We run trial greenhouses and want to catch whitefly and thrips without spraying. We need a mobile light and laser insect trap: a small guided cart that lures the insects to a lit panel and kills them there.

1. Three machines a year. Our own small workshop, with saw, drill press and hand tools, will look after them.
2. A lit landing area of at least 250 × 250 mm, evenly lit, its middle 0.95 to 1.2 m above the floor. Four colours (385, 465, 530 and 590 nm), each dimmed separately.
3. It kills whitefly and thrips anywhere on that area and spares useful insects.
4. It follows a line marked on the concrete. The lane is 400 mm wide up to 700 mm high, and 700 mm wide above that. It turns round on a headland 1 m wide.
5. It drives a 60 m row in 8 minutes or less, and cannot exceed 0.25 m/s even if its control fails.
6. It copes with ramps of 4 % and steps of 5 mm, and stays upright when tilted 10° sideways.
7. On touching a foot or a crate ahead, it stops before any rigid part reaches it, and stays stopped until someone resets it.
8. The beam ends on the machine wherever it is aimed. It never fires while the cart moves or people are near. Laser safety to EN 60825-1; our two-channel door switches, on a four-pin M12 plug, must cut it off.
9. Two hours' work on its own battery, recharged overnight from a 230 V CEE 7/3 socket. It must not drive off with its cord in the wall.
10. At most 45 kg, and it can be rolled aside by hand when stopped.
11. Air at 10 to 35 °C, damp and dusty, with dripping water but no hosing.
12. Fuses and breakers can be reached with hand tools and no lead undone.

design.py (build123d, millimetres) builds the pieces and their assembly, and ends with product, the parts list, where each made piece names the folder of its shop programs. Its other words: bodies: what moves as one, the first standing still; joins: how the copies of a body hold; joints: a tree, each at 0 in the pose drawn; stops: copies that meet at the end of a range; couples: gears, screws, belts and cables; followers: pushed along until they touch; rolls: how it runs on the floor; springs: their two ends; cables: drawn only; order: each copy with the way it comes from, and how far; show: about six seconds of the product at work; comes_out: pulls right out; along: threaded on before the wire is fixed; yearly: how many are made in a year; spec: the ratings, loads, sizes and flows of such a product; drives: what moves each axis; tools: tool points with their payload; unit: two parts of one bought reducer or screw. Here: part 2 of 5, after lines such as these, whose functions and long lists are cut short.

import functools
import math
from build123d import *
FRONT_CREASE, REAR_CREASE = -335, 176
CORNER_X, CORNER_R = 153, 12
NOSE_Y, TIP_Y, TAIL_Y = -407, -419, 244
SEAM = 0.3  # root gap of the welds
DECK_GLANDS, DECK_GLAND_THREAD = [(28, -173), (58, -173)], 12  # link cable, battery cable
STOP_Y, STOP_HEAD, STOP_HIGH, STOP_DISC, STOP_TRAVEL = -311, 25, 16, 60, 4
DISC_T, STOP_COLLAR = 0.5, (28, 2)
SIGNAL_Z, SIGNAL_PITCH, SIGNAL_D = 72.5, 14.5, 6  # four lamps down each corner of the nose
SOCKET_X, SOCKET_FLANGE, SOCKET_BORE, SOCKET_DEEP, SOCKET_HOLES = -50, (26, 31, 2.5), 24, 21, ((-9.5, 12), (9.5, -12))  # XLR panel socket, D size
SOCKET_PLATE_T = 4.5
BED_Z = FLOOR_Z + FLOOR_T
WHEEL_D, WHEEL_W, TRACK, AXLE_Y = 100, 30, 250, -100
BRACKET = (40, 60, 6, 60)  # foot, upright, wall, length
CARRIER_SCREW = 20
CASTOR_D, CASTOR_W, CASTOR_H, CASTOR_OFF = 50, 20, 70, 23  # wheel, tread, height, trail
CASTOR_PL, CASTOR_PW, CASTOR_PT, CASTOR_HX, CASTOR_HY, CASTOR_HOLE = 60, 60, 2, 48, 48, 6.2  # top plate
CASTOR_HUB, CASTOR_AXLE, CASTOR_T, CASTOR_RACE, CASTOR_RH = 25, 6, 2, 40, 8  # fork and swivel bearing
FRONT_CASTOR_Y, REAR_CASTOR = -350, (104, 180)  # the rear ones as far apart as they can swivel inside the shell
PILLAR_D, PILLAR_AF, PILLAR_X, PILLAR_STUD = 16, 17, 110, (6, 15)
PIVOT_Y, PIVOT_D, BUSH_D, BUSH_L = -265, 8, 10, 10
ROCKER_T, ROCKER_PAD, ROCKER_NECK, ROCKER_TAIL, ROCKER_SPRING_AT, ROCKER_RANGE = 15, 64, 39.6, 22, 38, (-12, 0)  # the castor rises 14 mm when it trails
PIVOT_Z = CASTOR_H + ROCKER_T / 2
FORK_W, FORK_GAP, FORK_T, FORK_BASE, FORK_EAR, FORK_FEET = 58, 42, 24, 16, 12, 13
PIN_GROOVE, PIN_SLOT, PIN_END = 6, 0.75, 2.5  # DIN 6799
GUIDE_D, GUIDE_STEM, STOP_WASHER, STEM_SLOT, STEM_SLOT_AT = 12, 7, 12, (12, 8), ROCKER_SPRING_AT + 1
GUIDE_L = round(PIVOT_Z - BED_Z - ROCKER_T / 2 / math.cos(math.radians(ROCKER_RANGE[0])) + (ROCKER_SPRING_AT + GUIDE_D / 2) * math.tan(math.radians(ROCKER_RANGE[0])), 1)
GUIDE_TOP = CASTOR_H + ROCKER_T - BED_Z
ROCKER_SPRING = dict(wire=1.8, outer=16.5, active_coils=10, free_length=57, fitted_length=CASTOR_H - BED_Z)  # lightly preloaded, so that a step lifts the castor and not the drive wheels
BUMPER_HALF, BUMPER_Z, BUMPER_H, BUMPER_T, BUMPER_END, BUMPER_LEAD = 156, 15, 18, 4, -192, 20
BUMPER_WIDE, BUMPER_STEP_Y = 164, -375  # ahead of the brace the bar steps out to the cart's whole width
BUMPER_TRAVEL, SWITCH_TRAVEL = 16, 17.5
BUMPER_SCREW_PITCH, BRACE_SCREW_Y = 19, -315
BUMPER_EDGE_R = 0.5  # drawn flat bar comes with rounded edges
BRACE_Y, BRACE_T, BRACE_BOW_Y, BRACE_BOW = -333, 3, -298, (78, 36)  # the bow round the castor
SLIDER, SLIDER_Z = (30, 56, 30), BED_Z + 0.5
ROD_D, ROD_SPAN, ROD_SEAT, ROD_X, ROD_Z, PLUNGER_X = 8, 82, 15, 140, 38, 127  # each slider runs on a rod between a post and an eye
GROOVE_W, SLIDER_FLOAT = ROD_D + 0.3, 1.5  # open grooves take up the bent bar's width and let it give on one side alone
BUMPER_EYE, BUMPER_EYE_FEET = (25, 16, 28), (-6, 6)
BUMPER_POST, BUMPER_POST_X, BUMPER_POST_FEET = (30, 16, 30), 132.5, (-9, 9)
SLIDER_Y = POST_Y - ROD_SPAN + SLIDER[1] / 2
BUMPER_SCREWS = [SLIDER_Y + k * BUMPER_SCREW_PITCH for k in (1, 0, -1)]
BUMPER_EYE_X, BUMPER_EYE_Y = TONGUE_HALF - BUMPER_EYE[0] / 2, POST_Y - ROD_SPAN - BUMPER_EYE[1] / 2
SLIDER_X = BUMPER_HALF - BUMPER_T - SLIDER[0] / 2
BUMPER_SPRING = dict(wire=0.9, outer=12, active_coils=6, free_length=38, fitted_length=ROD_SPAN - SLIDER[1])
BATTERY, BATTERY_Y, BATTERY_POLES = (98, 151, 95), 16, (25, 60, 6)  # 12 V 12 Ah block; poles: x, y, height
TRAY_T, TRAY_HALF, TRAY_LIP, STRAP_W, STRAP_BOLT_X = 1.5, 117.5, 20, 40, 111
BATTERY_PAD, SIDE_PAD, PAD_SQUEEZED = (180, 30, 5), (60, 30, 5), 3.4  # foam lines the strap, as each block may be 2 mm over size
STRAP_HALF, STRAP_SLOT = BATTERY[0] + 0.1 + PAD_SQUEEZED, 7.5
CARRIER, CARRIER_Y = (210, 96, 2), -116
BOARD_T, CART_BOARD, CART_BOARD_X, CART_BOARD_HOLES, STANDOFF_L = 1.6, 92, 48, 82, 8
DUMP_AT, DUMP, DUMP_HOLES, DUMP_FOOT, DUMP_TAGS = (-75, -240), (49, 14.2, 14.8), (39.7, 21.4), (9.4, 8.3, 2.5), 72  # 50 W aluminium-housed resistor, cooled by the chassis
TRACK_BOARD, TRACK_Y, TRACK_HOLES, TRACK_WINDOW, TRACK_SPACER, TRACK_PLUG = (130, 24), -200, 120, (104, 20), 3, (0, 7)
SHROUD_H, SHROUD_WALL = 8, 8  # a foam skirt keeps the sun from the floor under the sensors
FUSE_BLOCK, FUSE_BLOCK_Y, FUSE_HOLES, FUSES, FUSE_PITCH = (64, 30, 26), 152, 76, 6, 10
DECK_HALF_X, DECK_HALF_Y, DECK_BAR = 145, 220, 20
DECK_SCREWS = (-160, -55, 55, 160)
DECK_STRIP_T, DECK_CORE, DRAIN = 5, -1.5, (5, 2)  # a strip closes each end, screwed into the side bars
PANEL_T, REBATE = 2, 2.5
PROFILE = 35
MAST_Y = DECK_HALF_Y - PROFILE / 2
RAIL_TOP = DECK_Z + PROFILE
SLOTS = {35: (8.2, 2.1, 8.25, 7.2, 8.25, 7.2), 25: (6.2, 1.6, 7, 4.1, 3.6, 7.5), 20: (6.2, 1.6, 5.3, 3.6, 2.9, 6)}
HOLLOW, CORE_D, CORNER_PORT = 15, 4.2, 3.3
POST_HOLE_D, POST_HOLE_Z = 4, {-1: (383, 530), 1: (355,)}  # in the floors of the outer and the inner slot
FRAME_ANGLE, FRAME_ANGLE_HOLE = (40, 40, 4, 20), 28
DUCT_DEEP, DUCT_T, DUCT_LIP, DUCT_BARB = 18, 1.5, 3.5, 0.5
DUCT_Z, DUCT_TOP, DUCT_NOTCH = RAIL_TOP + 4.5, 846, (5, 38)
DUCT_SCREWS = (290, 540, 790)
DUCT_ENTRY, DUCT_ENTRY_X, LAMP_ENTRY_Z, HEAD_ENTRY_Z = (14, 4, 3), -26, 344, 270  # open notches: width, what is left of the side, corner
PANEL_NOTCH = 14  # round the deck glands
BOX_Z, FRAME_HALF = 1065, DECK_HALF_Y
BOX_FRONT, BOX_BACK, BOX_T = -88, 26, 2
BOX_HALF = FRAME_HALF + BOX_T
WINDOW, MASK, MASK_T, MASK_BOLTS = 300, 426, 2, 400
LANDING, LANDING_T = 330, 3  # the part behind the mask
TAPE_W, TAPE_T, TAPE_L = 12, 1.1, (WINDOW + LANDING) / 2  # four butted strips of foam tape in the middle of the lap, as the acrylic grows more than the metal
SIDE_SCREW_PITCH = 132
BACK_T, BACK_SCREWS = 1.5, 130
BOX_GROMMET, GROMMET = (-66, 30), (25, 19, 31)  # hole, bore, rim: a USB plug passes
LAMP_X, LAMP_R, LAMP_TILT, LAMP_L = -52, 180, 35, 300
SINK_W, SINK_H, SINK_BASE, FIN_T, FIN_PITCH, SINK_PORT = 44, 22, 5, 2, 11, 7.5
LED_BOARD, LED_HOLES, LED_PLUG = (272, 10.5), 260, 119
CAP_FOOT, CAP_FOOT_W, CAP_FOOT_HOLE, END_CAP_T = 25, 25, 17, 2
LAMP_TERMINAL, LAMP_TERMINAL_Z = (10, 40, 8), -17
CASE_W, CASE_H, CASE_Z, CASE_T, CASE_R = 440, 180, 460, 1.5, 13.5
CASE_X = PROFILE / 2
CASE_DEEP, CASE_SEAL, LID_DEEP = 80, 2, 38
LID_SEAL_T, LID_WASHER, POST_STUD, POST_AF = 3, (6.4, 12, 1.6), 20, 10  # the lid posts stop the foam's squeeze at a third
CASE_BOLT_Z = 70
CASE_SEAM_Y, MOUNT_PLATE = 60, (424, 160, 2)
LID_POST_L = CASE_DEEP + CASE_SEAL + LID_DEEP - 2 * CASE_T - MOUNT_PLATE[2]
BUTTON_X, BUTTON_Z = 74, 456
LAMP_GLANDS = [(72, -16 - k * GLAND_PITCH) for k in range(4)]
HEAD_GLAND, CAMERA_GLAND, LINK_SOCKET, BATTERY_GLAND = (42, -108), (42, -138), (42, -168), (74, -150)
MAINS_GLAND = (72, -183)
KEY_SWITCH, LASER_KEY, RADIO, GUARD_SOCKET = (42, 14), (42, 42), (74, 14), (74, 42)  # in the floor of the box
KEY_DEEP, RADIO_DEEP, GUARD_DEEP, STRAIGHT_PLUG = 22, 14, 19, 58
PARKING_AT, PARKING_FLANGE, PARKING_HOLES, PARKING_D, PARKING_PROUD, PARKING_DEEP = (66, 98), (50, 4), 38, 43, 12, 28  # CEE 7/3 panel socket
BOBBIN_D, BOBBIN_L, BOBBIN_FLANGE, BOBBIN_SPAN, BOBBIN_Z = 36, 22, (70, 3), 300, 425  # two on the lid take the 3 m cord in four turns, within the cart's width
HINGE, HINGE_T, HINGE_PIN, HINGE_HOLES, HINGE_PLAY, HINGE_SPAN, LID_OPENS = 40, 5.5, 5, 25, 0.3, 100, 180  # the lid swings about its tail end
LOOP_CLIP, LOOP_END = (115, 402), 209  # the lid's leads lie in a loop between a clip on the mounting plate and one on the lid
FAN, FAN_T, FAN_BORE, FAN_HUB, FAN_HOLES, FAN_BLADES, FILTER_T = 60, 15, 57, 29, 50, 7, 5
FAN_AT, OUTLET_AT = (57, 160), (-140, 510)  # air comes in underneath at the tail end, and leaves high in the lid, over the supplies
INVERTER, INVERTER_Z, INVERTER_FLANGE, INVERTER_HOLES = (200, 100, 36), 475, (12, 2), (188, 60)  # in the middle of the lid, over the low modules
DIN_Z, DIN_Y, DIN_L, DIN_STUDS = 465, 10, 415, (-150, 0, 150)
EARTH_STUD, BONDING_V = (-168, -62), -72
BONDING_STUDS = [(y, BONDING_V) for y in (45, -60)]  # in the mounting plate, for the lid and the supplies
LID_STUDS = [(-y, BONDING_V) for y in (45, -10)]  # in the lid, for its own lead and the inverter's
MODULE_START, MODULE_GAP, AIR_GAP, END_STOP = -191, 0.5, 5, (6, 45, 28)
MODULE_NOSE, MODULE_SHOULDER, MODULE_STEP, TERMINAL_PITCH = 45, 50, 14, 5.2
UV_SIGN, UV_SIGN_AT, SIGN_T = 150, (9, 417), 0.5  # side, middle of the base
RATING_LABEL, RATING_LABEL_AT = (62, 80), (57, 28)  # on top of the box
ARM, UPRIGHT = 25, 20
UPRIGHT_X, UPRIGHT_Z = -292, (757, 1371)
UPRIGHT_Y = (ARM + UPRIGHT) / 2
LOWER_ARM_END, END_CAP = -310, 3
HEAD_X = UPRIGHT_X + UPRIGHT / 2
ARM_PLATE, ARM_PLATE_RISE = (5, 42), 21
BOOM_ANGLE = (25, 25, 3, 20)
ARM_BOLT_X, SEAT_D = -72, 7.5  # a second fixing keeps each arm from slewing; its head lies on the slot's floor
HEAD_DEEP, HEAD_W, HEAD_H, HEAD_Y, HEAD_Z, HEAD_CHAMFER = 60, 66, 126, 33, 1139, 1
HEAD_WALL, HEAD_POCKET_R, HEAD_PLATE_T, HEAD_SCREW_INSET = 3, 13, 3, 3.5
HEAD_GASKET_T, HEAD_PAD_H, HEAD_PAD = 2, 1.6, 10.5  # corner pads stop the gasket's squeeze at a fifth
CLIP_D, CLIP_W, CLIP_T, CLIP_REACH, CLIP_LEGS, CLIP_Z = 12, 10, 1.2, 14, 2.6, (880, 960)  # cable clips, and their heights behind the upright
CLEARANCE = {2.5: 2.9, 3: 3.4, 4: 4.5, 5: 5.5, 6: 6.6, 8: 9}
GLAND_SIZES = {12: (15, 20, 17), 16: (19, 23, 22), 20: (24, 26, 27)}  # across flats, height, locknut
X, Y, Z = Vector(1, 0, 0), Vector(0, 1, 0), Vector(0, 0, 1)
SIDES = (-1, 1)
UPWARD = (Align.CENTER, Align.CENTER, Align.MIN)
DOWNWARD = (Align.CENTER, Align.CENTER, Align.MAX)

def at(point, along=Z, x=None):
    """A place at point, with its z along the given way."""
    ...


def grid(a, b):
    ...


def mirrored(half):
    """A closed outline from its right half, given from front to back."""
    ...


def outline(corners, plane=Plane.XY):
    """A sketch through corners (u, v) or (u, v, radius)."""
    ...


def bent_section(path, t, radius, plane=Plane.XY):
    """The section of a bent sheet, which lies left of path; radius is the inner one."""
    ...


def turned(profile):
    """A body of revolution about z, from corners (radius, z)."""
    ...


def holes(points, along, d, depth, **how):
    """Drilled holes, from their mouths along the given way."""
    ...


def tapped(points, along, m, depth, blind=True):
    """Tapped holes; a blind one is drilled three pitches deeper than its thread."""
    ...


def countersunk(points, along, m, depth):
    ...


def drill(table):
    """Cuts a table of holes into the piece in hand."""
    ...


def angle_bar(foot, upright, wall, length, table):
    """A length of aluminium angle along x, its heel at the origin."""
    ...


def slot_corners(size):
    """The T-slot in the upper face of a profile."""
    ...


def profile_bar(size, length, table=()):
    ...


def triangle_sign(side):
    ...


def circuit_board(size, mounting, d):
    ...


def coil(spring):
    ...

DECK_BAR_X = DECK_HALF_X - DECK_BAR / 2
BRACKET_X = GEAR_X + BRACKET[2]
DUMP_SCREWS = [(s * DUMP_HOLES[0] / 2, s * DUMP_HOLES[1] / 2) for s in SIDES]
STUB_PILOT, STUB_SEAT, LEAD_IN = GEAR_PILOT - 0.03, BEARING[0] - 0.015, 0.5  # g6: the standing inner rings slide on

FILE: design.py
def make_castor_wheel():
    with BuildPart() as wheel:
        with Locations(Location((-CASTOR_OFF, 0, CASTOR_D / 2 - CASTOR_H), (90, 0, 0))):
            Cylinder(CASTOR_D / 2, CASTOR_W)
        fillet(wheel.edges().filter_by(GeomType.CIRCLE), 0.16 * CASTOR_W)
        for side in (-1, 1):
            with Locations(Location((-CASTOR_OFF, side * CASTOR_W / 2, CASTOR_D / 2 - CASTOR_H), (90, 0, 0))):
                Cylinder(0.38 * CASTOR_D, 0.06 * CASTOR_W, mode=Mode.SUBTRACT)  # the rim lies in from the tread
                Cylinder(0.33 * CASTOR_D, 0.6 * CASTOR_W, mode=Mode.SUBTRACT)
        with Locations(Location((-CASTOR_OFF, 0, CASTOR_D / 2 - CASTOR_H), (90, 0, 0))):
            Cylinder(0.9 * CASTOR_AXLE + 2, CASTOR_HUB - 0.4)
            Cylinder(CASTOR_AXLE / 2 + 0.1, 2 * CASTOR_HUB, mode=Mode.SUBTRACT)
    return wheel.part


ROCKER_REACH = FRONT_CASTOR_Y - PIVOT_Y
ROCKER_PLAN = mirrored([(ROCKER_PAD / 2, ROCKER_REACH - ROCKER_PAD / 2, 6), (ROCKER_PAD / 2, ROCKER_REACH + ROCKER_PAD / 2, 4), (ROCKER_NECK / 2, ROCKER_REACH + ROCKER_PAD / 2 + 12, 8),
                        (ROCKER_NECK / 2, 14, 4), (ROCKER_TAIL / 2, 24, 8), (ROCKER_TAIL / 2, ROCKER_SPRING_AT + 13, 6)])
ROCKER_HOLES = tapped([(x, ROCKER_REACH + y, ROCKER_T / 2) for x, y in grid(CASTOR_HX, CASTOR_HY)], -Z, 6, ROCKER_T, blind=False)
ROCKER_BORE = holes([(ROCKER_NECK / 2, 0, 0)], -X, BUSH_D, ROCKER_NECK, ream=True)


def make_castor_rocker():
    with BuildPart() as rocker:
        with BuildSketch():
            add(outline(ROCKER_PLAN))
            with Locations((0, STEM_SLOT_AT)):
                SlotOverall(*STEM_SLOT, rotation=90, mode=Mode.SUBTRACT)  # swings round the guide's stem
        extrude(amount=ROCKER_T / 2, both=True)
        drill(ROCKER_HOLES + ROCKER_BORE)
    return rocker.part


FORK_H = PIVOT_Z - BED_Z + FORK_EAR
FORK_PLAN = mirrored([(FORK_W / 2, 0), (FORK_W / 2, FORK_H, 2), (FORK_GAP / 2, FORK_H, 2), (FORK_GAP / 2, FORK_BASE, 7)])
FORK_HOLES = holes([(FORK_W / 2, PIVOT_Z - BED_Z, 0)], -X, PIVOT_D, FORK_W, ream=True) + tapped([(s * FORK_FEET, 0, 0) for s in SIDES], Y, 5, 10)


def make_rocker_fork():
    with BuildPart() as fork:
        extrude(outline(FORK_PLAN), FORK_T / 2, both=True)
        drill(FORK_HOLES)
    return fork.part


PIN_D, PIN_GRIP = PIVOT_D - 0.04, FORK_W / 2 + 0.1
PIN_HALF = PIN_GRIP + PIN_SLOT + PIN_END


def make_rocker_pin():
    with BuildPart() as pin:
        Cylinder(PIN_D / 2, 2 * PIN_HALF)
        chamfer(pin.edges().filter_by(GeomType.CIRCLE), LEAD_IN)
        with BuildSketch(Plane.XY.offset(PIN_GRIP), Plane.XY.offset(-PIN_GRIP - PIN_SLOT)):
            Circle(PIVOT_D)
            Circle(PIN_GROOVE / 2, mode=Mode.SUBTRACT)
        extrude(amount=PIN_SLOT, mode=Mode.SUBTRACT)
    return pin.part


GUIDE_HOLES = tapped([(0, 0, 0)], Z, 5, 10) + tapped([(0, 0, GUIDE_TOP)], -Z, 4, 9)


def make_spring_guide():
    with BuildPart() as guide:
        Cylinder(GUIDE_D / 2, GUIDE_L, align=UPWARD)
        Cylinder(GUIDE_STEM / 2, GUIDE_TOP, align=UPWARD)
        drill(GUIDE_HOLES)
    return guide.part


def make_rocker_spring():
    return coil(ROCKER_SPRING)


def make_pivot_bush():
    return turned([(PIVOT_D / 2, 1), (7.5, 1), (7.5, 0), (BUSH_D / 2, 0), (BUSH_D / 2, 1.8 - BUSH_L), (BUSH_D / 2 - 0.3, 1 - BUSH_L), (PIVOT_D / 2, 1 - BUSH_L)])


def make_pin_clip():
    with BuildPart() as clip:
        with BuildSketch():
            Circle(6)
            Circle(PIN_GROOVE / 2, mode=Mode.SUBTRACT)
            Rectangle(8, 5.3, align=(Align.MIN, Align.CENTER), mode=Mode.SUBTRACT)
        extrude(amount=0.7)
    return clip.part


# ======== Bumper
BUMPER_MID = BUMPER_Z + BUMPER_H / 2
BUMPER_HOLES = [hole for s in SIDES for hole in countersunk([(s * BUMPER_HALF, y, 0) for y in (*BUMPER_SCREWS, BRACE_SCREW_Y)], -X * s, 3, BUMPER_T)]
BUMPER_SIDE = [(0, TIP_Y - BUMPER_LEAD), (BUMPER_WIDE, NOSE_Y - BUMPER_LEAD), (BUMPER_WIDE, BUMPER_STEP_Y), (BUMPER_HALF, FRONT_CREASE), (BUMPER_HALF, BUMPER_END)]
BUMPER_PATH = [(-x, y) for x, y in BUMPER_SIDE[:0:-1]] + BUMPER_SIDE  # its outer face


def make_bumper_bar():
    with BuildPart() as bar:
        extrude(bent_section(BUMPER_PATH, BUMPER_T, CORNER_R - BUMPER_T), BUMPER_H / 2, both=True)
        fillet([edge for edge in bar.edges().filter_by(Plane.XY) if edge.center().Y < BUMPER_END - 1], BUMPER_EDGE_R)
        drill(BUMPER_HOLES)
    return bar.part


BRACE_HALF = BUMPER_HALF - BUMPER_T
BRACE_HOLES = [hole for s in SIDES for hole in tapped([(s * BRACE_HALF, BRACE_SCREW_Y, 0)], -X * s, 3, BRACE_T, blind=False)]


def make_bumper_brace():
    half = [(BRACE_BOW[1], BRACE_BOW_Y), (BRACE_BOW[0], BRACE_Y), (BRACE_HALF, BRACE_Y), (BRACE_HALF, BRACE_SCREW_Y + 9)]
    with BuildPart() as brace:
        extrude(bent_section([(-x, y) for x, y in half[::-1]] + half, BRACE_T, BRACE_T), BUMPER_H / 2, both=True)
        drill(BRACE_HOLES)
    return brace.part


SLIDER_HOLES = tapped([(SLIDER[0] / 2, y - SLIDER_Y, BUMPER_MID - SLIDER_Z) for y in BUMPER_SCREWS], -X, 3, 11)
GROOVE_FLOOR = ROD_X - ROD_D / 2 - SLIDER_FLOAT - SLIDER_X


def make_bumper_slider():
    with BuildPart() as slider:
        Box(*SLIDER, align=UPWARD)
        with Locations((GROOVE_FLOOR, 0, ROD_Z - SLIDER_Z)):
            Box(SLIDER[0], SLIDER[1], GROOVE_W, align=(Align.MIN, Align.CENTER, Align.CENTER), mode=Mode.SUBTRACT)
        drill(SLIDER_HOLES)
    return slider.part


ROD_BORE = ROD_D + 0.1
BUMPER_POST_HOLES = [*holes([(ROD_X - BUMPER_POST_X, -BUMPER_POST[1] / 2, ROD_Z - BED_Z)], Y, ROD_BORE, BUMPER_POST[1], countersink=ROD_BORE + 2 * LEAD_IN),
                     *tapped([(ROD_X - BUMPER_POST_X, 0, BUMPER_POST[2])], -Z, 4, BUMPER_POST[2] + BED_Z - ROD_Z - ROD_D / 2 + 1, blind=False),
                     *tapped([(PLUNGER_X - BUMPER_POST_X, -BUMPER_POST[1] / 2, ROD_Z - BED_Z)], Y, 10, BUMPER_POST[1], blind=False), *tapped([(x, 0, 0) for x in BUMPER_POST_FEET], Z, 4, 8)]
BUMPER_EYE_HOLES = [*holes([(ROD_X - BUMPER_EYE_X, BUMPER_EYE[1] / 2, ROD_Z - BED_Z)], -Y, ROD_BORE, BUMPER_EYE[1], countersink=ROD_BORE + 2 * LEAD_IN), *tapped([(x, 0, 0) for x in BUMPER_EYE_FEET], Z, 4, 8)]


def make_bumper_post():
    with BuildPart() as post:
        Box(*BUMPER_POST, align=UPWARD)
        drill(BUMPER_POST_HOLES)
    return post.part


def make_bumper_spring():
    return coil(BUMPER_SPRING)


def make_bumper_eye():
    with BuildPart() as eye:
        Box(*BUMPER_EYE, align=UPWARD)
        drill(BUMPER_EYE_HOLES)
    return eye.part


def make_bumper_rod():
    with BuildPart() as rod:
        Cylinder(ROD_D / 2, ROD_SPAN + 2 * ROD_SEAT, align=UPWARD)
    return rod.part


SWITCH_L = BUMPER_POST[1] + BUMPER_SPRING["fitted_length"] - SWITCH_TRAVEL


def make_bumper_switch():
    """M10 x 1 barrel; the flange seats on z = 0 and the plunger looks along -z."""
    return turned([(0, 8), (6, 8), (6, 0), (5, 0), (5, -SWITCH_L), (2.05, -SWITCH_L), (2.05, 4 - SWITCH_L), (3.2, 4 - SWITCH_L), (3.2, 6 + SWITCH_TRAVEL - SWITCH_L), (0, 6 + SWITCH_TRAVEL - SWITCH_L)])


def make_switch_plunger():
    tip = -BUMPER_POST[1] - BUMPER_SPRING["fitted_length"]
    return turned([(0, tip), (2, tip, 1), (2, 4 - SWITCH_L), (3, 4 - SWITCH_L), (3, 6 - SWITCH_L), (0, 6 - SWITCH_L)])


# ======== Batteries, boards and switches of the cart
def make_battery_tray():
    half = BATTERY[1] / 2 + 0.5 + TRAY_T + 1
    with BuildPart() as tray:
        extrude(bent_section([(-half, TRAY_LIP), (-half, 0), (half, 0), (half, TRAY_LIP)], TRAY_T, TRAY_T, Plane.YZ), BATTERY[0], both=True)
        with BuildSketch():
            RectangleRounded(2 * TRAY_HALF, STRAP_W, 3)  # ears for the strap's bolts
        extrude(amount=TRAY_T)
        drill(holes([(s * STRAP_BOLT_X, 0, 0) for s in SIDES], Z, CLEARANCE[5], TRAY_T))
    return tray.part


def make_battery_strap():
    half, high = STRAP_HALF, BATTERY[2] + PAD_SQUEEZED
    with BuildPart() as strap:
        extrude(bent_section([(-TRAY_HALF, 0), (-half, 0), (-half, high), (half, high), (half, 0), (TRAY_HALF, 0)], TRAY_T, TRAY_T, Plane.XZ), STRAP_W / 2, both=True)
        with BuildSketch():
            with Locations(*[(s * STRAP_BOLT_X, 0) for s in SIDES]):
                SlotOverall(STRAP_SLOT, CLEARANCE[5])
        extrude(amount=TRAY_T, mode=Mode.SUBTRACT)
    return strap.part


def foam_pad(size):
    with BuildPart() as pad:
        Box(*size, align=DOWNWARD)
    return pad.part


def make_battery():
    x, y, high = BATTERY_POLES
    with BuildPart() as battery:
        Box(*BATTERY, align=UPWARD)
        fillet(battery.edges().filter_by(Axis.Z), 3)
        with Locations((-x, y, BATTERY[2]), (x, y, BATTERY[2])):
            Box(12, 12, 1.5, align=UPWARD)
            Box(6.3, 0.8, high, align=UPWARD)  # 6.3 mm tabs
    return battery.part


CARRIER_SCREWS = [(x, AXLE_Y - CARRIER_Y + y) for x, y in grid(2 * BRACKET_X - BRACKET[2], 2 * CARRIER_SCREW)]
BOARD_POSTS = [(s * CART_BOARD_X + x, y) for s in SIDES for x, y in grid(CART_BOARD_HOLES, CART_BOARD_HOLES)]


def make_board_carrier():
    with BuildPart() as carrier:
        with BuildSketch():
            RectangleRounded(*CARRIER[:2], 4)
            with Locations(*CARRIER_SCREWS):
                Circle(CLEARANCE[3] / 2, mode=Mode.SUBTRACT)
            with Locations(*BOARD_POSTS):
                Circle(4.2 / 2, mode=Mode.SUBTRACT)  # self-clinching standoffs
        extrude(amount=CARRIER[2])
    return carrier.part


def make_controller_board():
    return circuit_board((CART_BOARD, CART_BOARD), grid(CART_BOARD_HOLES, CART_BOARD_HOLES), 3.2)


def make_driver_board():
    return circuit_board((CART_BOARD, CART_BOARD), grid(CART_BOARD_HOLES, CART_BOARD_HOLES), 3.2)


def make_dump_resistor():
    with BuildPart() as resistor:
        Box(*DUMP, align=UPWARD)
        fillet(resistor.edges().filter_by(Axis.X).group_by(Axis.Z)[-1], 3)
        with BuildSketch():
            with Locations(*DUMP_SCREWS):
                Rectangle(*DUMP_FOOT[:2])
                Circle(3.2 / 2, mode=Mode.SUBTRACT)
        extrude(amount=DUMP_FOOT[2])
        with Locations(at((0, 0, DUMP[2] / 2), X)):
            Cylinder(1.5, DUMP_TAGS)  # solder tags
    return resistor.part


def make_track_sensor_board():
    return circuit_board(TRACK_BOARD, [(s * TRACK_HOLES / 2, 0) for s in SIDES], 3.2)


def make_sensor_shroud():
    with BuildPart() as shroud:
        with BuildSketch():
            RectangleRounded(*[side + 2 * SHROUD_WALL for side in TRACK_WINDOW], 3 + SHROUD_WALL)
            RectangleRounded(*TRACK_WINDOW, 3, mode=Mode.SUBTRACT)
        extrude(amount=SHROUD_H)
    return shroud.part


def make_fuse_block():
    with BuildPart() as block:
        with BuildSketch():
            RectangleRounded(FUSE_HOLES + 12, 14, 3)
            with Locations(*[(s * FUSE_HOLES / 2, 0) for s in SIDES]):
                Circle(CLEARANCE[4] / 2, mode=Mode.SUBTRACT)
        extrude(amount=4)
        Box(*FUSE_BLOCK, align=UPWARD)
        with Locations((0, 0, FUSE_BLOCK[2])), GridLocations(FUSE_PITCH, 0, FUSES, 1):
            Box(5, 19, 6, align=UPWARD)  # blade fuses
    return block.part


def make_charging_socket():
    with BuildPart() as socket:
        with BuildSketch():
            RectangleRounded(*SOCKET_FLANGE[:2], 3.5)
            with Locations(*SOCKET_HOLES):
                Circle(1.6, mode=Mode.SUBTRACT)
        extrude(amount=SOCKET_FLANGE[2])
        Cylinder(SOCKET_BORE / 2 - 0.2, SOCKET_DEEP, align=DOWNWARD)
        with BuildSketch(Plane.XY.offset(SOCKET_FLANGE[2])):  # the plug's sleeve and its three pins enter here
            Circle(9.6)
            Circle(7.8, mode=Mode.SUBTRACT)
            with Locations((-4, 0), (4, 0), (0, 3.8)):
                Circle(1.3)
        extrude(amount=-14, mode=Mode.SUBTRACT)
    return socket.part


def make_socket_plate():
    with BuildPart() as plate:
        with BuildSketch():
            RectangleRounded(SOCKET_FLANGE[0] + 2, SOCKET_FLANGE[1], 3.5)
            Circle(SOCKET_BORE / 2, mode=Mode.SUBTRACT)
            with Locations(*SOCKET_HOLES):
                Circle(1.5, mode=Mode.SUBTRACT)
        extrude(amount=-SOCKET_PLATE_T)
    return plate.part


def make_stop_button_body():
    r, high, inside = STOP_COLLAR[0] / 2, STOP_COLLAR[1], STOP_HEAD / 2 + 0.3
    return turned([(0, -30), (7.5, -30), (7.5, -14), (8, -14), (8, 0), (r, 0), (r, high), (inside, high), (inside, 0.4), (10, 0.4), (10, 5), (4.1, 5), (4.1, -2), (5.5, -2), (5.5, -9), (0, -9)])


def make_stop_button_head():
    r, low = STOP_HEAD / 2, STOP_TRAVEL + 0.5
    return turned([(0, -4), (5.3, -4), (5.3, -2), (4, -2), (4, 5 + STOP_TRAVEL), (10.2, 5 + STOP_TRAVEL), (10.2, low), (r, low), (r, STOP_HIGH, 3), (0, STOP_HIGH)])


def make_stop_disc():
    return washer(16.2, STOP_DISC, DISC_T)


def make_signal_lamp():
    r = SIGNAL_D / 2 + 0.04  # over its ribs
    return turned([(0, -14), (2.5, -14), (r, -6), (r, 0), (4, 0), (3.5, 1), (1.5, 1), (1.5, 2, 0.9), (0, 2)])


def panel_switch(thread, depth, head, knob):
    """A switch with a threaded barrel and a turning knob; its bezel seats on z = 0."""
    with BuildPart() as switch:
        add(turned([(0, -depth), (thread / 2 - 1, -depth), (thread / 2 - 1, -12), (thread / 2, -12), (thread / 2, 0), (head / 2, 0), (head / 2, 4, 1), (0, 4)]))
        with Locations((0, 0, 4)):
            Box(4, head - 6, knob, align=UPWARD)
    return switch.part


# ======== Load deck and mast
DECK_BAR_HOLES = [hole for y in DECK_SCREWS for hole in holes([(0, DECK_BAR / 2, y)], -Y, SEAT_D, SLOTS[DECK_BAR][5], flat=True) + holes([(0, DECK_BAR / 2, y)], -Y, CLEARANCE[4], DECK_BAR)]
DECK_BAR_HALF = DECK_HALF_Y - DECK_STRIP_T
DECK_BAR_ENDS = [hole for s in SIDES for hole in holes([(0, DECK_CORE, s * DECK_BAR_HALF)], -Z * s, CORE_D, 16, tap=5, tap_depth=13)]


@functools.cache
def deck_bar_section():
    with BuildSketch() as section:
        RectangleRounded(DECK_BAR, DECK_BAR, 1)
        Polygon(*slot_corners(DECK_BAR), align=None, mode=Mode.SUBTRACT)
        with Locations((0, DECK_CORE)):
            Circle(CORE_D / 2, mode=Mode.SUBTRACT)
        with Locations((DECK_BAR / 2, DECK_BAR / 2)):
            Rectangle(2 * REBATE, 2 * PANEL_T, mode=Mode.SUBTRACT)  # the deck panel lies here
    return section.sketch


def make_deck_side_bar():
    with BuildPart() as bar:
        extrude(deck_bar_section(), DECK_BAR_HALF, both=True)
        drill(DECK_BAR_HOLES + DECK_BAR_ENDS)
    return bar.part


END_BAR_L, END_BAR_W = 2 * (DECK_HALF_X - DECK_BAR - DRAIN[0]), PROFILE - DECK_STRIP_T  # water runs off past its ends
END_BAR_HOLES = holes([(s * PILLAR_X, DECK_STRIP_T / 2, DECK_BAR) for s in SIDES], -Z, CLEARANCE[8], DECK_BAR)


def make_deck_end_bar():
    with BuildPart() as bar:
        Box(END_BAR_L, END_BAR_W, DECK_BAR, align=UPWARD)
        drill(END_BAR_HOLES)
    return bar.part


DECK_STRIP_SCREWS = [(s * DECK_BAR_X, DECK_CORE, DECK_STRIP_T) for s in SIDES]
DECK_STRIP_HOLES = countersunk(DECK_STRIP_SCREWS, -Z, 5, DECK_STRIP_T)


def make_deck_end_strip():
    with BuildPart() as strip:
        with BuildSketch():
            RectangleRounded(2 * DECK_HALF_X, DECK_BAR, 1)
            with Locations(*[(s * (END_BAR_L + DRAIN[0]) / 2, -DECK_BAR / 2) for s in SIDES]):
                RectangleRounded(DRAIN[0], 2 * DRAIN[1], 1, mode=Mode.SUBTRACT)
        extrude(amount=DECK_STRIP_T)
        drill(DECK_STRIP_HOLES)
    return strip.part


def make_deck_panel():
    (left, y), (right, _) = DECK_GLANDS
    with BuildPart() as panel:
        with BuildSketch():
            RectangleRounded(2 * (DECK_HALF_X - DECK_BAR + REBATE) - 0.6, 2 * (DECK_HALF_Y - PROFILE) - 0.6, 1)
            with Locations(((left + right) / 2, y - PANEL_NOTCH)):
                RectangleRounded(right - left + 2 * PANEL_NOTCH, 4 * PANEL_NOTCH, PANEL_NOTCH, mode=Mode.SUBTRACT)
        extrude(amount=PANEL_T)
    return panel.part


RAIL_L, POST_L, BEAM_L = 2 * DECK_HALF_X, BOX_Z + FRAME_HALF - RAIL_TOP, 2 * (FRAME_HALF - PROFILE)
RAIL_HOLES = [hole for s in SIDES for hole in holes([(0, PROFILE / 2, DECK_HALF_X + s * PILLAR_X)], -Y, 13.5, PROFILE / 2) + holes([(0, -PROFILE / 2, DECK_HALF_X + s * PILLAR_X)], Y, CLEARANCE[8], PROFILE / 2)]


def make_base_rail():
    return profile_bar(PROFILE, RAIL_L, RAIL_HOLES)


POST_HOLES = [hole for s, heights in POST_HOLE_Z.items() for hole in holes([(0, s * PROFILE / 2, z - RAIL_TOP) for z in heights], -Y * s, POST_HOLE_D, PROFILE / 2)]


def make_post():
    return profile_bar(PROFILE, POST_L, POST_HOLES)


def make_cross_beam():
    return profile_bar(PROFILE, BEAM_L)


def angle_holes(angle, spot, m):
    return holes([(0, spot, 0)], Z, CLEARANCE[m], angle[2]) + holes([(0, 0, spot)], Y, CLEARANCE[m], angle[2])


FRAME_ANGLE_HOLES, BOOM_ANGLE_HOLES = angle_holes(FRAME_ANGLE, FRAME_ANGLE_HOLE, 6), angle_holes(BOOM_ANGLE, ARM / 2, 4)


def make_frame_angle():
    return angle_bar(*FRAME_ANGLE, FRAME_ANGLE_HOLES)


def make_boom_angle():
    return angle_bar(*BOOM_ANGLE, BOOM_ANGLE_HOLES)


# The ducts lie with their backs on y = 0 and run along z.
DUCT_L, DUCT_RIM = DUCT_TOP - DUCT_Z, DUCT_DEEP - DUCT_T
DUCT_MOUTH = PROFILE / 2 - DUCT_LIP
DUCT_SECTION = mirrored([(PROFILE / 2, 0), (PROFILE / 2, DUCT_RIM), (DUCT_MOUTH, DUCT_RIM), (DUCT_MOUTH, DUCT_RIM - 1), (PROFILE / 2 - DUCT_T, DUCT_RIM - 1), (PROFILE / 2 - DUCT_T, DUCT_T)])
LID_LEG = DUCT_MOUTH - 0.1
DUCT_LID_SECTION = mirrored([(PROFILE / 2, DUCT_DEEP), (PROFILE / 2, DUCT_RIM), (LID_LEG, DUCT_RIM), (LID_LEG, DUCT_RIM - 1.1), (LID_LEG + DUCT_BARB, DUCT_RIM - 1.1), (LID_LEG - 0.2, DUCT_RIM - 2.5),
                             (LID_LEG - 1, DUCT_RIM - 2.5), (LID_LEG - 1, DUCT_RIM)])

DUCT_HOLES = holes([(0, 0, z - DUCT_Z) for z in DUCT_SCREWS], Y, CLEARANCE[4], DUCT_T)
NEAR_ENTRIES, FAR_ENTRIES = (1, (LAMP_ENTRY_Z - DUCT_Z, HEAD_ENTRY_Z - DUCT_Z)), (-1, (LAMP_ENTRY_Z - DUCT_Z,))  # the side, and how far along


def duct(side, entries):
    wide, left, corner = DUCT_ENTRY
    with BuildPart() as channel:
        extrude(outline(DUCT_SECTION), DUCT_L)
        Box(PROFILE, *DUCT_NOTCH, align=(Align.CENTER, Align.MIN, Align.MIN), mode=Mode.SUBTRACT)  # clears the foot angle
        with BuildSketch(Plane.YZ):  # the cables are laid in here, plugs and all
            with Locations(*[(left, z) for z in entries]):
                RectangleRounded(DUCT_DEEP, wide, corner, align=(Align.MIN, Align.CENTER))
        extrude(amount=side * PROFILE, mode=Mode.SUBTRACT)
        drill(DUCT_HOLES)
    return channel.part


def make_near_duct():
    return duct(*NEAR_ENTRIES)


def make_far_duct():
    return duct(*FAR_ENTRIES)


def make_duct_lid():
    with BuildPart() as lid:
        extrude(outline(DUCT_LID_SECTION), DUCT_L)
    return lid.part


# ======== Light box
SIDE_SCREWS = [k * SIDE_SCREW_PITCH for k in (-1.5, -0.5, 0.5, 1.5)]
BACK_FIXINGS = grid(2 * MAST_Y, 2 * BACK_SCREWS) + grid(2 * BACK_SCREWS, 2 * MAST_Y)


def make_light_box_wall():
    path = [(BOX_BACK, BOX_HALF), (BOX_FRONT, BOX_HALF), (BOX_FRONT, -BOX_HALF), (BOX_BACK, -BOX_HALF)]
    flat, root = BOX_HALF - 2 * BOX_T, BOX_FRONT + 2 * BOX_T
    with BuildPart() as wall:
        for plane in (Plane.XY, Plane.XZ):
            extrude(bent_section(path, BOX_T, BOX_T, plane), flat, both=True)
        for s in SIDES:  # the flanges widen past the bends and close the corners
            with Locations((root, s * (BOX_HALF - BOX_T / 2), 0)):
                Box(BOX_BACK - root, BOX_T, 2 * BOX_HALF, align=(Align.MIN, Align.CENTER, Align.CENTER))
            with Locations((root, 0, s * (BOX_HALF - BOX_T / 2))):
                Box(BOX_BACK - root, 2 * (FRAME_HALF - SEAM), BOX_T, align=(Align.MIN, Align.CENTER, Align.CENTER))
            with Locations((BOX_BACK, s * (MAST_Y - 0.25), -BOX_HALF)):  # posts and ducts come in here
                Box(BOX_BACK + PROFILE / 2 + DUCT_DEEP + 1, PROFILE + 0.5, BOX_T, align=(Align.MAX, Align.CENTER, Align.MIN), mode=Mode.SUBTRACT)
            drill(holes([(0, s * BOX_HALF, z) for z in SIDE_SCREWS], -Y * s, CLEARANCE[4], BOX_T))
        with BuildSketch(Plane.YZ.offset(BOX_FRONT)):
            RectangleRounded(LANDING + 2, LANDING + 2, 2)
            with Locations(*grid(MASK_BOLTS, MASK_BOLTS)):
                Circle(8.7 / 2)  # self-clinching nuts
        extrude(amount=BOX_T, mode=Mode.SUBTRACT)
        drill(holes([(0, UPRIGHT_Y + s * ARM, BOX_HALF) for s in SIDES], -Z, CLEARANCE[4], BOX_T))
        drill(holes([(0, s * ARM, -BOX_HALF) for s in SIDES], Z, CLEARANCE[4], BOX_T))
        for y, s in ((0, -1), (UPRIGHT_Y, 1)):
            drill(holes([(ARM_BOLT_X, y, s * BOX_HALF)], -Z * s, 5.4, BOX_T))  # self-clinching nuts
        drill(holes([(*BOX_GROMMET, -BOX_HALF)], Z, GROMMET[0], BOX_T))
    return wall.part


def make_back_wall():
    with BuildPart() as wall:
        with BuildSketch():
            RectangleRounded(2 * FRAME_HALF - 1, 2 * FRAME_HALF - 1, 2)
            with Locations(*BACK_FIXINGS):
                Circle(CLEARANCE[4] / 2, mode=Mode.SUBTRACT)
        extrude(amount=BACK_T)
    return wall.part


def make_mask():
    """Metal, as it stops the beam wherever that leaves the window."""
    with BuildPart() as mask:
        with BuildSketch():
            RectangleRounded(MASK, MASK, 2)
            RectangleRounded(WINDOW, WINDOW, 1.5, mode=Mode.SUBTRACT)
            with Locations(*grid(MASK_BOLTS, MASK_BOLTS)):
                Circle(CLEARANCE[6] / 2, mode=Mode.SUBTRACT)
        extrude(amount=MASK_T)
    return mask.part


def make_landing_sheet():
    with BuildPart() as sheet:
        with BuildSketch():
            RectangleRounded(LANDING, LANDING, 3)
        extrude(amount=LANDING_T)
    return sheet.part


def make_window_tape():
    with BuildPart() as tape:
        with BuildSketch():
            Rectangle(TAPE_L, TAPE_W)
        extrude(amount=TAPE_T)
    return tape.part


# A lamp lies along x and shines along z; LAMP sets it over the window, aimed at the back wall
LAMP = at((LAMP_X, 0, LAMP_R), (math.sin(math.radians(LAMP_TILT)), 0, -math.cos(math.radians(LAMP_TILT))), Y)
LED_ROWS = [k * FIN_PITCH for k in (-1.5, -0.5, 0.5, 1.5)]
SINK_HOLES = [*tapped([(s * LED_HOLES / 2, y, 0) for s in SIDES for y in LED_ROWS], -Z, 2.5, SINK_BASE, blind=False),
              *[hole for s in SIDES for hole in tapped([(s * LAMP_L / 2, k * FIN_PITCH, -SINK_PORT) for k in SIDES], -X * s, 3, 9)]]


@functools.cache
def sink_section():
    with BuildSketch() as section:
        Rectangle(SINK_W, SINK_BASE, align=(Align.CENTER, Align.MAX))
        with Locations(*[(y, 0) for y in (0, -FIN_PITCH, FIN_PITCH, (FIN_T - SINK_W) / 2, (SINK_W - FIN_T) / 2)]):
            Rectangle(FIN_T, SINK_H, align=(Align.CENTER, Align.MAX))
        with Locations(*[(k * FIN_PITCH, -SINK_PORT) for k in SIDES]):
            Circle(3.5)  # bosses for the end caps' screws
    return section.sketch


def make_heat_sink():
    with BuildPart() as sink:
        extrude(Plane.YZ * sink_section(), LAMP_L / 2, both=True)
        drill(SINK_HOLES)
    return sink.part


def on_lamp(x, y, z):
    return (LAMP * Pos(x, y, z)).position


def end_cap(side):
    """The plate that closes a lamp's end, and its foot on the frame."""
    face, low, high = -PROFILE / 2, MAST_Y - CAP_FOOT_W / 2, MAST_Y + CAP_FOOT_W / 2
    root = face - 2 * END_CAP_T
    corners = [(root, low), (root, high), (on_lamp(0, SINK_W / 2, -SINK_H).X, high, 2), *[(p.X, p.Z, 2) for p in (on_lamp(0, -SINK_W / 2, -SINK_H), on_lamp(0, -SINK_W / 2, 0))],
               (LAMP_X + (low - LAMP_R) / math.tan(math.radians(LAMP_TILT)), low, 2)]
    path = [(root - 1, side * LAMP_L / 2), (face, side * LAMP_L / 2), (face, side * (LAMP_L / 2 + CAP_FOOT))]
    with BuildPart() as cap:
        extrude(outline(corners, Plane.XZ.offset(-side * (LAMP_L + END_CAP_T) / 2)), END_CAP_T / 2, both=True)
        extrude(bent_section(path[::side], END_CAP_T, END_CAP_T, Plane.XY.offset(low)), CAP_FOOT_W)
        drill(holes([on_lamp(side * LAMP_L / 2, k * FIN_PITCH, -SINK_PORT) for k in SIDES], Y * side, CLEARANCE[3], END_CAP_T))
        drill(holes([(face, side * (LAMP_L / 2 + CAP_FOOT_HOLE), MAST_Y)], -X, CLEARANCE[4], END_CAP_T))
    return cap.part


def make_left_end_cap():
    return end_cap(-1)


def make_right_end_cap():
    return end_cap(1)


def led_board():
    return circuit_board(LED_BOARD, [(s * LED_HOLES / 2, 0) for s in SIDES], 2.7)


def make_uv_board():
    return led_board()


def make_blue_board():
    return led_board()


def make_green_board():
    return led_board()


def make_amber_board():
    return led_board()


def make_lamp_terminal():
    with BuildPart() as terminal:
        Box(*LAMP_TERMINAL, align=(Align.MIN, Align.CENTER, Align.CENTER))
        with Locations(*[(LAMP_TERMINAL[0], y, 0) for y in LED_ROWS]):
            Box(2, 3, 5, mode=Mode.SUBTRACT)  # release levers
    return terminal.part


# ======== Control box. Its pieces lie with x along the cart, y up and z away from the posts.
CASE = at((CASE_X, 0, CASE_Z), X, Y)
CASE_BOLTS = grid(2 * MAST_Y, 2 * CASE_BOLT_Z)
LID_POSTS, HINGE_BOLTS = CASE_BOLTS[:2], CASE_BOLTS[2:]  # at the nose end and at the tail end
GLANDS = {"Gland": (12, LAMP_GLANDS), "Large gland": (16, [HEAD_GLAND, BATTERY_GLAND]), "Split gland": (20, [CAMERA_GLAND]), "Cord gland": (16, [MAINS_GLAND])}  # thread, places
GLAND_NUTS = {"Gland nut": 12, "Large gland nut": 16, "Split gland nut": 20}
FAN_SCREWS = grid(FAN_HOLES, FAN_HOLES)
INLET = at((FAN_AT[1], -CASE_H / 2, FAN_AT[0] - CASE_X), Y, X)
# The lid's plate lies the other way round
OUTLET, INVERTER_AT = Pos(-OUTLET_AT[0], OUTLET_AT[1] - CASE_Z), Pos(0, INVERTER_Z - CASE_Z)
LID_SCREWS, BOBBINS = [(-u, v) for u, v in LID_POSTS], [(s * BOBBIN_SPAN / 2, BOBBIN_Z - CASE_Z) for s in SIDES]
CLIP_STUDS = [(s * LOOP_CLIP[0], LOOP_CLIP[1] - CLIP_REACH - CASE_Z) for s in (1, -1)]  # in the mounting plate and in the lid
PARKING_SCREWS = grid(PARKING_HOLES, PARKING_HOLES)


def vent(place):
    """An air opening through the sheet, with the holes for a fan or a filter."""
    way = place.z_axis.direction
    return holes([place.position], way, FAN_BORE, CASE_T) + holes([(place * Pos(p)).position for p in FAN_SCREWS], way, CLEARANCE[4], CASE_T)


def case_band(depth):
    w, h = CASE_W / 2, CASE_H / 2
    with BuildPart() as band:
        extrude(bent_section([(CASE_SEAM_Y + SEAM / 2, -h), (w, -h), (w, h), (-w, h), (-w, -h), (CASE_SEAM_Y - SEAM / 2, -h)], CASE_T, CASE_R - CASE_T), depth)
    return band.part


def in_floor(places, d):
    return holes([(y, -CASE_H / 2, x - CASE_X) for x, y in places], Y, d, CASE_T)


def hinge_nut_holes(z):
    """For the self-clinching nuts of both hinges"""
    return holes([(CASE_W / 2, (i * HINGE_SPAN + j * HINGE_HOLES) / 2, z) for i in SIDES for j in SIDES], -X, 5.4, CASE_T)


def make_case_wall():
    with BuildPart() as wall:
        add(case_band(CASE_DEEP))
        for m, places in GLANDS.values():
            drill(in_floor(places, m + 0.2))
        drill(vent(INLET))
        drill(in_floor([KEY_SWITCH, LASER_KEY, RADIO, GUARD_SOCKET, LINK_SOCKET], 16.2))
        drill(in_floor([PARKING_AT], PARKING_D + 0.5) + in_floor([(PARKING_AT[0] + x, PARKING_AT[1] + y) for x, y in PARKING_SCREWS], CLEARANCE[4]))
        drill(hinge_nut_holes(CASE_DEEP + (CASE_SEAL - HINGE_HOLES) / 2))
        drill(holes([(-CASE_W / 2, BUTTON_Z - CASE_Z, BUTTON_X - CASE_X)], X, 22.3, CASE_T))  # 22 mm control devices, IEC 60947-5-1
    return wall.part


def case_plate(screws, studs, table=()):
    with BuildPart() as plate:
        with BuildSketch():
            RectangleRounded(CASE_W - 2 * CASE_T - SEAM, CASE_H - 2 * CASE_T - SEAM, CASE_R - CASE_T)
            with Locations(*screws):
                Circle(CLEARANCE[6] / 2, mode=Mode.SUBTRACT)
            with Locations(*studs):
                Circle(2, mode=Mode.SUBTRACT)  # self-clinching studs
        extrude(amount=CASE_T)
        drill(table)
    return plate.part


def make_case_plate():
    return case_plate(CASE_BOLTS, [EARTH_STUD])


INVERTER_STUDS = [(INVERTER_AT * Pos(p)).position for p in grid(*INVERTER_HOLES)]


def make_lid_plate():
    return case_plate(LID_SCREWS + BOBBINS, [*INVERTER_STUDS, *LID_STUDS, CLIP_STUDS[1]], vent(OUTLET))


def make_lid_wall():
    with BuildPart() as wall:
        add(case_band(LID_DEEP))
        drill(hinge_nut_holes((HINGE_HOLES - CASE_SEAL) / 2))
    return wall.part


def hinge_leaf(side, knuckles):
    """Its back lies on z = 0 and the pin runs along y; a knuckle is given by its middle and its length."""
    root = HINGE_T + HINGE_PLAY
    with BuildPart() as leaf:
        extrude(outline([(side * x, y * HINGE / 2, r) for x, y, r in ((root, -side, 0), (HINGE / 2, -side, 3), (HINGE / 2, side, 3), (root, side, 0))]), HINGE_T, dir=Z)
        for y, length in knuckles:
            with Locations((side * root / 2, y, 0)):
                Box(root, length, HINGE_T, align=UPWARD)
            with Locations(at((0, y, HINGE_T), Y)):
                Cylinder(HINGE_T, length)
        drill(countersunk([(side * HINGE_HOLES / 2, s * HINGE_HOLES / 2, HINGE_T) for s in SIDES], -Z, 4, HINGE_T))
    return leaf.part


def make_case_leaf():
    with BuildPart() as leaf:
        add(hinge_leaf(-1, [(s * 3 * HINGE / 8, HINGE / 4) for s in SIDES]))
        with Locations(at((0, 0, HINGE_T), Y)):
            Cylinder(HINGE_PIN / 2, HINGE)
    return leaf.part


def make_lid_leaf():
    with BuildPart() as leaf:
        add(hinge_leaf(1, [(0, HINGE / 2 - HINGE_PLAY)]))
        drill(holes([(0, -HINGE / 2, HINGE_T)], Y, HINGE_PIN + 0.1, HINGE))
    return leaf.part


BOBBIN_HOLES = tapped([(0, 0, 0)], Z, 6, 13)


def make_cord_bobbin():
    stem, rim, cheek = BOBBIN_D / 2, BOBBIN_FLANGE[0] / 2, BOBBIN_L - BOBBIN_FLANGE[1]
    with BuildPart() as bobbin:
        revolve(outline([(0, 0), (stem, 0), (stem, cheek), (rim - 1, cheek), (rim, cheek + 1), (rim, BOBBIN_L), (0, BOBBIN_L)], Plane.XZ), Axis.Z)
        drill(BOBBIN_HOLES)
    return bobbin.part


def make_parking_socket():
    """The recess and pin holes are those of CEE 7/3; a pin closes the switch inside."""
    side, t = PARKING_FLANGE
    with BuildPart() as socket:
        with BuildSketch():
            RectangleRounded(side, side, 4)
            with Locations(*PARKING_SCREWS):
                Circle(CLEARANCE[4] / 2, mode=Mode.SUBTRACT)
        extrude(amount=t)
        with Locations((0, 0, PARKING_PROUD)):
            Cylinder(PARKING_D / 2, PARKING_PROUD + PARKING_DEEP, align=DOWNWARD)
        drill(holes([(0, 0, PARKING_PROUD)], -Z, 38.5, 17.5) + holes([(s * 9.5, 0, PARKING_PROUD) for s in SIDES], -Z, 5.5, 37))
    return socket.part


def make_guard_socket():
    """M12 x 1, coding A, IEC 61076-2-101; its flange seats on z = 0."""
    return turned([(0, -GUARD_DEEP), (4.2, -GUARD_DEEP), (4.2, -15), (8, -15), (8, 0), (10, 0), (10, 4), (6, 4), (6, -5), (0, -5)])


def make_guard_plug():
    return turned([(0, -4.5), (6, -4.5), (6, 4), (7.5, 4), (7.5, 20, 2), (0, 20)])


def make_radio_module():
    return turned([(0, -RADIO_DEEP), (6, -RADIO_DEEP), (6, -10), (8, -10), (8, 0), (12, 0), (12, 20, 6), (0, 20)])


def make_link_plug():
    return turned([(8, 2.5), (9.25, 2.5), (9.25, 14), (8.5, 14), (8.5, STRAIGHT_PLUG - 10), (6, STRAIGHT_PLUG), (0, STRAIGHT_PLUG), (0, 8), (8, 8)])


def make_lid_seal():
    with BuildPart() as seal:
        for inset, start, length in ((0, (CASE_SEAL - LID_SEAL_T) / 2, LID_SEAL_T), (CASE_T, -5, CASE_SEAL + 10)):
            with BuildSketch(Plane.XY.offset(start)):
                RectangleRounded(CASE_W - 2 * inset, CASE_H - 2 * inset, CASE_R - inset)
                RectangleRounded(CASE_W - 4 * CASE_T, CASE_H - 4 * CASE_T, CASE_R - 2 * CASE_T, mode=Mode.SUBTRACT)
            extrude(amount=length)
    return seal.part


STUDS = [(y, DIN_Z - CASE_Z) for y in DIN_STUDS]


def make_mounting_plate():
    with BuildPart() as plate:
        with BuildSketch():
            RectangleRounded(*MOUNT_PLATE[:2], 8)
            with Locations(*CASE_BOLTS):
                Circle(CLEARANCE[6] / 2, mode=Mode.SUBTRACT)
            with Locations(EARTH_STUD):
                Circle(CLEARANCE[4] / 2, mode=Mode.SUBTRACT)
            with Locations(*STUDS, *BONDING_STUDS, CLIP_STUDS[0]):
                Circle(2, mode=Mode.SUBTRACT)  # self-clinching studs
        extrude(amount=MOUNT_PLATE[2])
    return plate.part


def make_din_rail():
    with BuildPart() as rail:
        extrude(outline(mirrored([(13.5, -7.5), (13.5, -1), (17.5, -1), (17.5, 0), (12.5, 0), (12.5, -6.5)]), Plane.YZ.offset(DIN_Y)), DIN_L / 2, both=True)
        drill(holes([(y, 0, -7.5) for y in DIN_STUDS], Z, 5.2, 1))
    return rail.part


RAIL_CLAW = [(17.6, 0), (17.6, -1.05), (17, -1.05), (17.8, -4), (19, -4), (19, 0)]


def rail_module(size, terminals):
    """A housing that clips on the rail, with terminals above and below."""
    (width, high, depth), (across, rows) = size, terminals
    shoulder, ledge = max(MODULE_SHOULDER, depth - MODULE_STEP), (high - MODULE_NOSE) / 2
    with BuildPart() as module:
        extrude(outline(mirrored([*RAIL_CLAW, (high / 2, 0), (high / 2, shoulder), (MODULE_NOSE / 2, shoulder), (MODULE_NOSE / 2, depth)]), Plane.YZ), width / 2, both=True)
        with BuildSketch(Plane.XY.offset(shoulder)):
            with GridLocations(0, high - ledge, 1, 2), GridLocations(TERMINAL_PITCH, ledge / (rows + 0.5), across, rows):
                Circle(1.7)  # terminal screws
        extrude(amount=-3, mode=Mode.SUBTRACT)
    return module.part


def make_end_stop():
    width, high, depth = END_STOP
    with BuildPart() as stop:
        extrude(outline(mirrored([*RAIL_CLAW, (high / 2, 0), (high / 2, depth, 3)]), Plane.YZ), width / 2, both=True)
    return stop.part


def make_inverter():
    (length, width, high), (reach, t) = INVERTER, INVERTER_FLANGE
    with BuildPart() as inverter:
        Box(length - 2 * reach, width, high, align=UPWARD)
        fillet(inverter.edges().filter_by(Axis.X).group_by(Axis.Z)[-1], 4)
        with BuildSketch():
            RectangleRounded(length, width, 3)
            with GridLocations(*INVERTER_HOLES, 2, 2):
                Circle(CLEARANCE[4] / 2, mode=Mode.SUBTRACT)
        extrude(amount=t)
    return inverter.part


def fan_plan():
    with BuildSketch() as plan:
        RectangleRounded(FAN, FAN, 4)
        with Locations(*FAN_SCREWS):
            Circle(4.3 / 2, mode=Mode.SUBTRACT)
    return plan.sketch


def make_fan_frame():
    """It blows toward its struts, along z."""
    with BuildPart() as frame:
        extrude(fan_plan(), FAN_T)
        Cylinder(FAN_BORE / 2, FAN_T, align=UPWARD, mode=Mode.SUBTRACT)
        with BuildSketch(Plane.XY.offset(FAN_T)):
            Circle(FAN_HUB / 2)
            with PolarLocations(0, 3):
                Rectangle(FAN_BORE / 2 + 0.5, 3.5, align=(Align.MIN, Align.CENTER))
        extrude(amount=-2.5)
    return frame.part


def make_fan_rotor():
    low, high = 0.5, FAN_T - 2.9
    with BuildPart() as rotor:
        with Locations((0, 0, (low + high) / 2)):
            with PolarLocations(FAN_BORE / 4, FAN_BLADES):
                Box(FAN_BORE / 2, 13, 1, rotation=(45, 0, 0))  # flat blades
            Cylinder(FAN_HUB / 2, high - low)
            Cylinder(FAN_BORE / 2 - 0.8, high - low, mode=Mode.INTERSECT)
    return rotor.part


def make_air_filter():
    with BuildPart() as guard:
        extrude(fan_plan(), FILTER_T)
        with BuildSketch():
            with GridLocations(0, 5, 1, 11):
                Rectangle(FAN, 3.4)
            Circle(FAN_BORE / 2, mode=Mode.INTERSECT)
        extrude(amount=FILTER_T, mode=Mode.SUBTRACT)
    return guard.part


POST_GRIP = CASE_T + MOUNT_PLATE[2] + 10  # how far its stud stands out of the mast
LID_POST_HOLES = tapped([(0, 0, 0)], Z, 6, 12) + tapped([(0, 0, LID_POST_L)], -Z, 6, 12)


def make_lid_post():
    with BuildPart() as post:
        with BuildSketch():
            RegularPolygon(POST_AF / 2, 6, major_radius=False)
        extrude(amount=LID_POST_L)
        drill(LID_POST_HOLES)
    return post.part


def gland(m, seal, thread=8):
    across, high, _ = GLAND_SIZES[m]
    r, throat = across / 2 - 0.3, m / 2 - 2.4
    with BuildPart() as body:
        add(turned([(0, high), (r - 2.2, high), (r, high - 5, 3), (r, 6), (m / 2, 6), (m / 2, -thread), (0, -thread)]))
        with BuildSketch(Plane.XY, Plane.XY.offset(7)):
            RegularPolygon(across / 2, 6, major_radius=False)
        extrude(amount=4.5)
        drill(holes([(0, 0, -thread)], Z, 2 * throat, thread + high - 8) + holes([(0, 0, high)], -Z, seal, 8))
    return body.part


def gland_nut(m):
    return nut(m, GLAND_SIZES[m][2], 5)


def make_cord_gland():
    """Beyond the seal, two screws draw a saddle down on the cord's sheath."""
    across, high, _ = GLAND_SIZES[16]
    with BuildPart() as body:
        add(turned([(0, high - 8), (9, high - 8), (9, 4.5), (8, 4.5), (8, -8), (0, -8)]))
        with BuildSketch():
            RegularPolygon(across / 2, 6, major_radius=False)
        extrude(amount=4.5)
        with BuildSketch(Plane.XY.offset(high - 8)):
            SlotOverall(23, 8)
            Circle(6.5)
        extrude(amount=7)
        with Locations(*[at((s * 8, 0, high - 4.5), Y) for s in SIDES]):
            Cylinder(2.7, 6, align=UPWARD)  # the screws' heads
        drill(holes([(0, 0, -8)], Z, 7.4, high + 8))
    return body.part


def make_button_bezel():
    return turned([(0, -28), (10, -28), (10, -12), (11, -12), (11, 0), (13, 0), (13, 5, 1.5), (9.5, 5), (9.5, 0), (0, 0)])


def make_button_lens():
    return turned([(0, 0), (9.5, 0), (9.5, 7, 2), (0, 7)])


def make_uv_sign():
    return triangle_sign(UV_SIGN)


def make_rating_label():
    with BuildPart() as label:
        with BuildSketch():
            RectangleRounded(*RATING_LABEL, 1)
        extrude(amount=SIGN_T)
    return label.part


def make_mains_plug():
    with BuildPart() as plug:
        add(turned([(0, 0), (18.4, 0), (18.4, 17.5), (19.75, 17.5), (19.75, 21.5), (11, 46), (5.5, 46), (5.5, 53), (0, 53)]))
        with Locations((-9.5, 0, 0), (9.5, 0, 0)):
            Cylinder(2.4, 19, align=DOWNWARD)  # CEE 7/7
    return plug.part


# ======== Boom
LOWER_ARM_L, UPPER_ARM_L, UPRIGHT_L = PROFILE / 2 - LOWER_ARM_END, PROFILE / 2 - HEAD_X - ARM_PLATE[0], UPRIGHT_Z[1] - UPRIGHT_Z[0]
LOWER_ARM_SEATS = [(-X, UPRIGHT_X - LOWER_ARM_END), (-Y, ARM_BOLT_X - LOWER_ARM_END)]  # the face, and how far along
UPPER_ARM_SEATS = [(Y, ARM_BOLT_X - HEAD_X - ARM_PLATE[0])]
UPPER_ARM_HOLES = holes([(0, 0, 0)], Z, CORE_D, 16, tap=5, tap_depth=13)
ARM_PLATE_HOLES = countersunk([(0, 0, 0)], Z, 5, ARM_PLATE[0])


def bolt_seats(seats):
    return [hole for face, z in seats for d, depth in ((SEAT_D, SLOTS[ARM][5]), (CLEARANCE[4], ARM)) for hole in holes([face * (ARM / 2) + Z * z], -face, d, depth)]


def make_lower_arm():
    return profile_bar(ARM, LOWER_ARM_L, bolt_seats(LOWER_ARM_SEATS))


def make_upper_arm():
    return profile_bar(ARM, UPPER_ARM_L, UPPER_ARM_HOLES + bolt_seats(UPPER_ARM_SEATS))


def make_upright():
    return profile_bar(UPRIGHT, UPRIGHT_L)


def make_arm_plate():
    with BuildPart() as plate:
        with BuildSketch():
            with Locations((0, (ARM_PLATE[1] - ARM) / 2)):
                RectangleRounded(ARM, ARM_PLATE[1], 1.5)
            with Locations((0, ARM_PLATE_RISE)):
                Circle(5.5 / 2, mode=Mode.SUBTRACT)
        extrude(amount=ARM_PLATE[0])
        drill(ARM_PLATE_HOLES)
    return plate.part


def profile_cap(size):
    with BuildPart() as cap:
        with BuildSketch():
            RectangleRounded(size, size, 1.5)
        extrude(amount=END_CAP)
        with BuildSketch():
            RegularPolygon(CORE_D / 2 + 0.03, 8)  # ribbed peg
        extrude(amount=-7)
    return cap.part


# ======== Head. Its pieces lie with x along the cart, y up and z toward the panel, from the upright's face.
HEAD = at((HEAD_X, HEAD_Y, HEAD_Z), X, Y)
HEAD_RIM = HEAD_PLATE_T + HEAD_PAD_H
HEAD_SCREWS = grid(HEAD_W - 2 * HEAD_SCREW_INSET, HEAD_H - 2 * HEAD_SCREW_INSET)


def in_head(y, z, x=HEAD_X):
    return y - HEAD_Y, z - HEAD_Z, x - HEAD_X


HOUSING_HOLES = tapped([(u, v, HEAD_PLATE_T) for u, v in HEAD_SCREWS], Z, 3, 9)
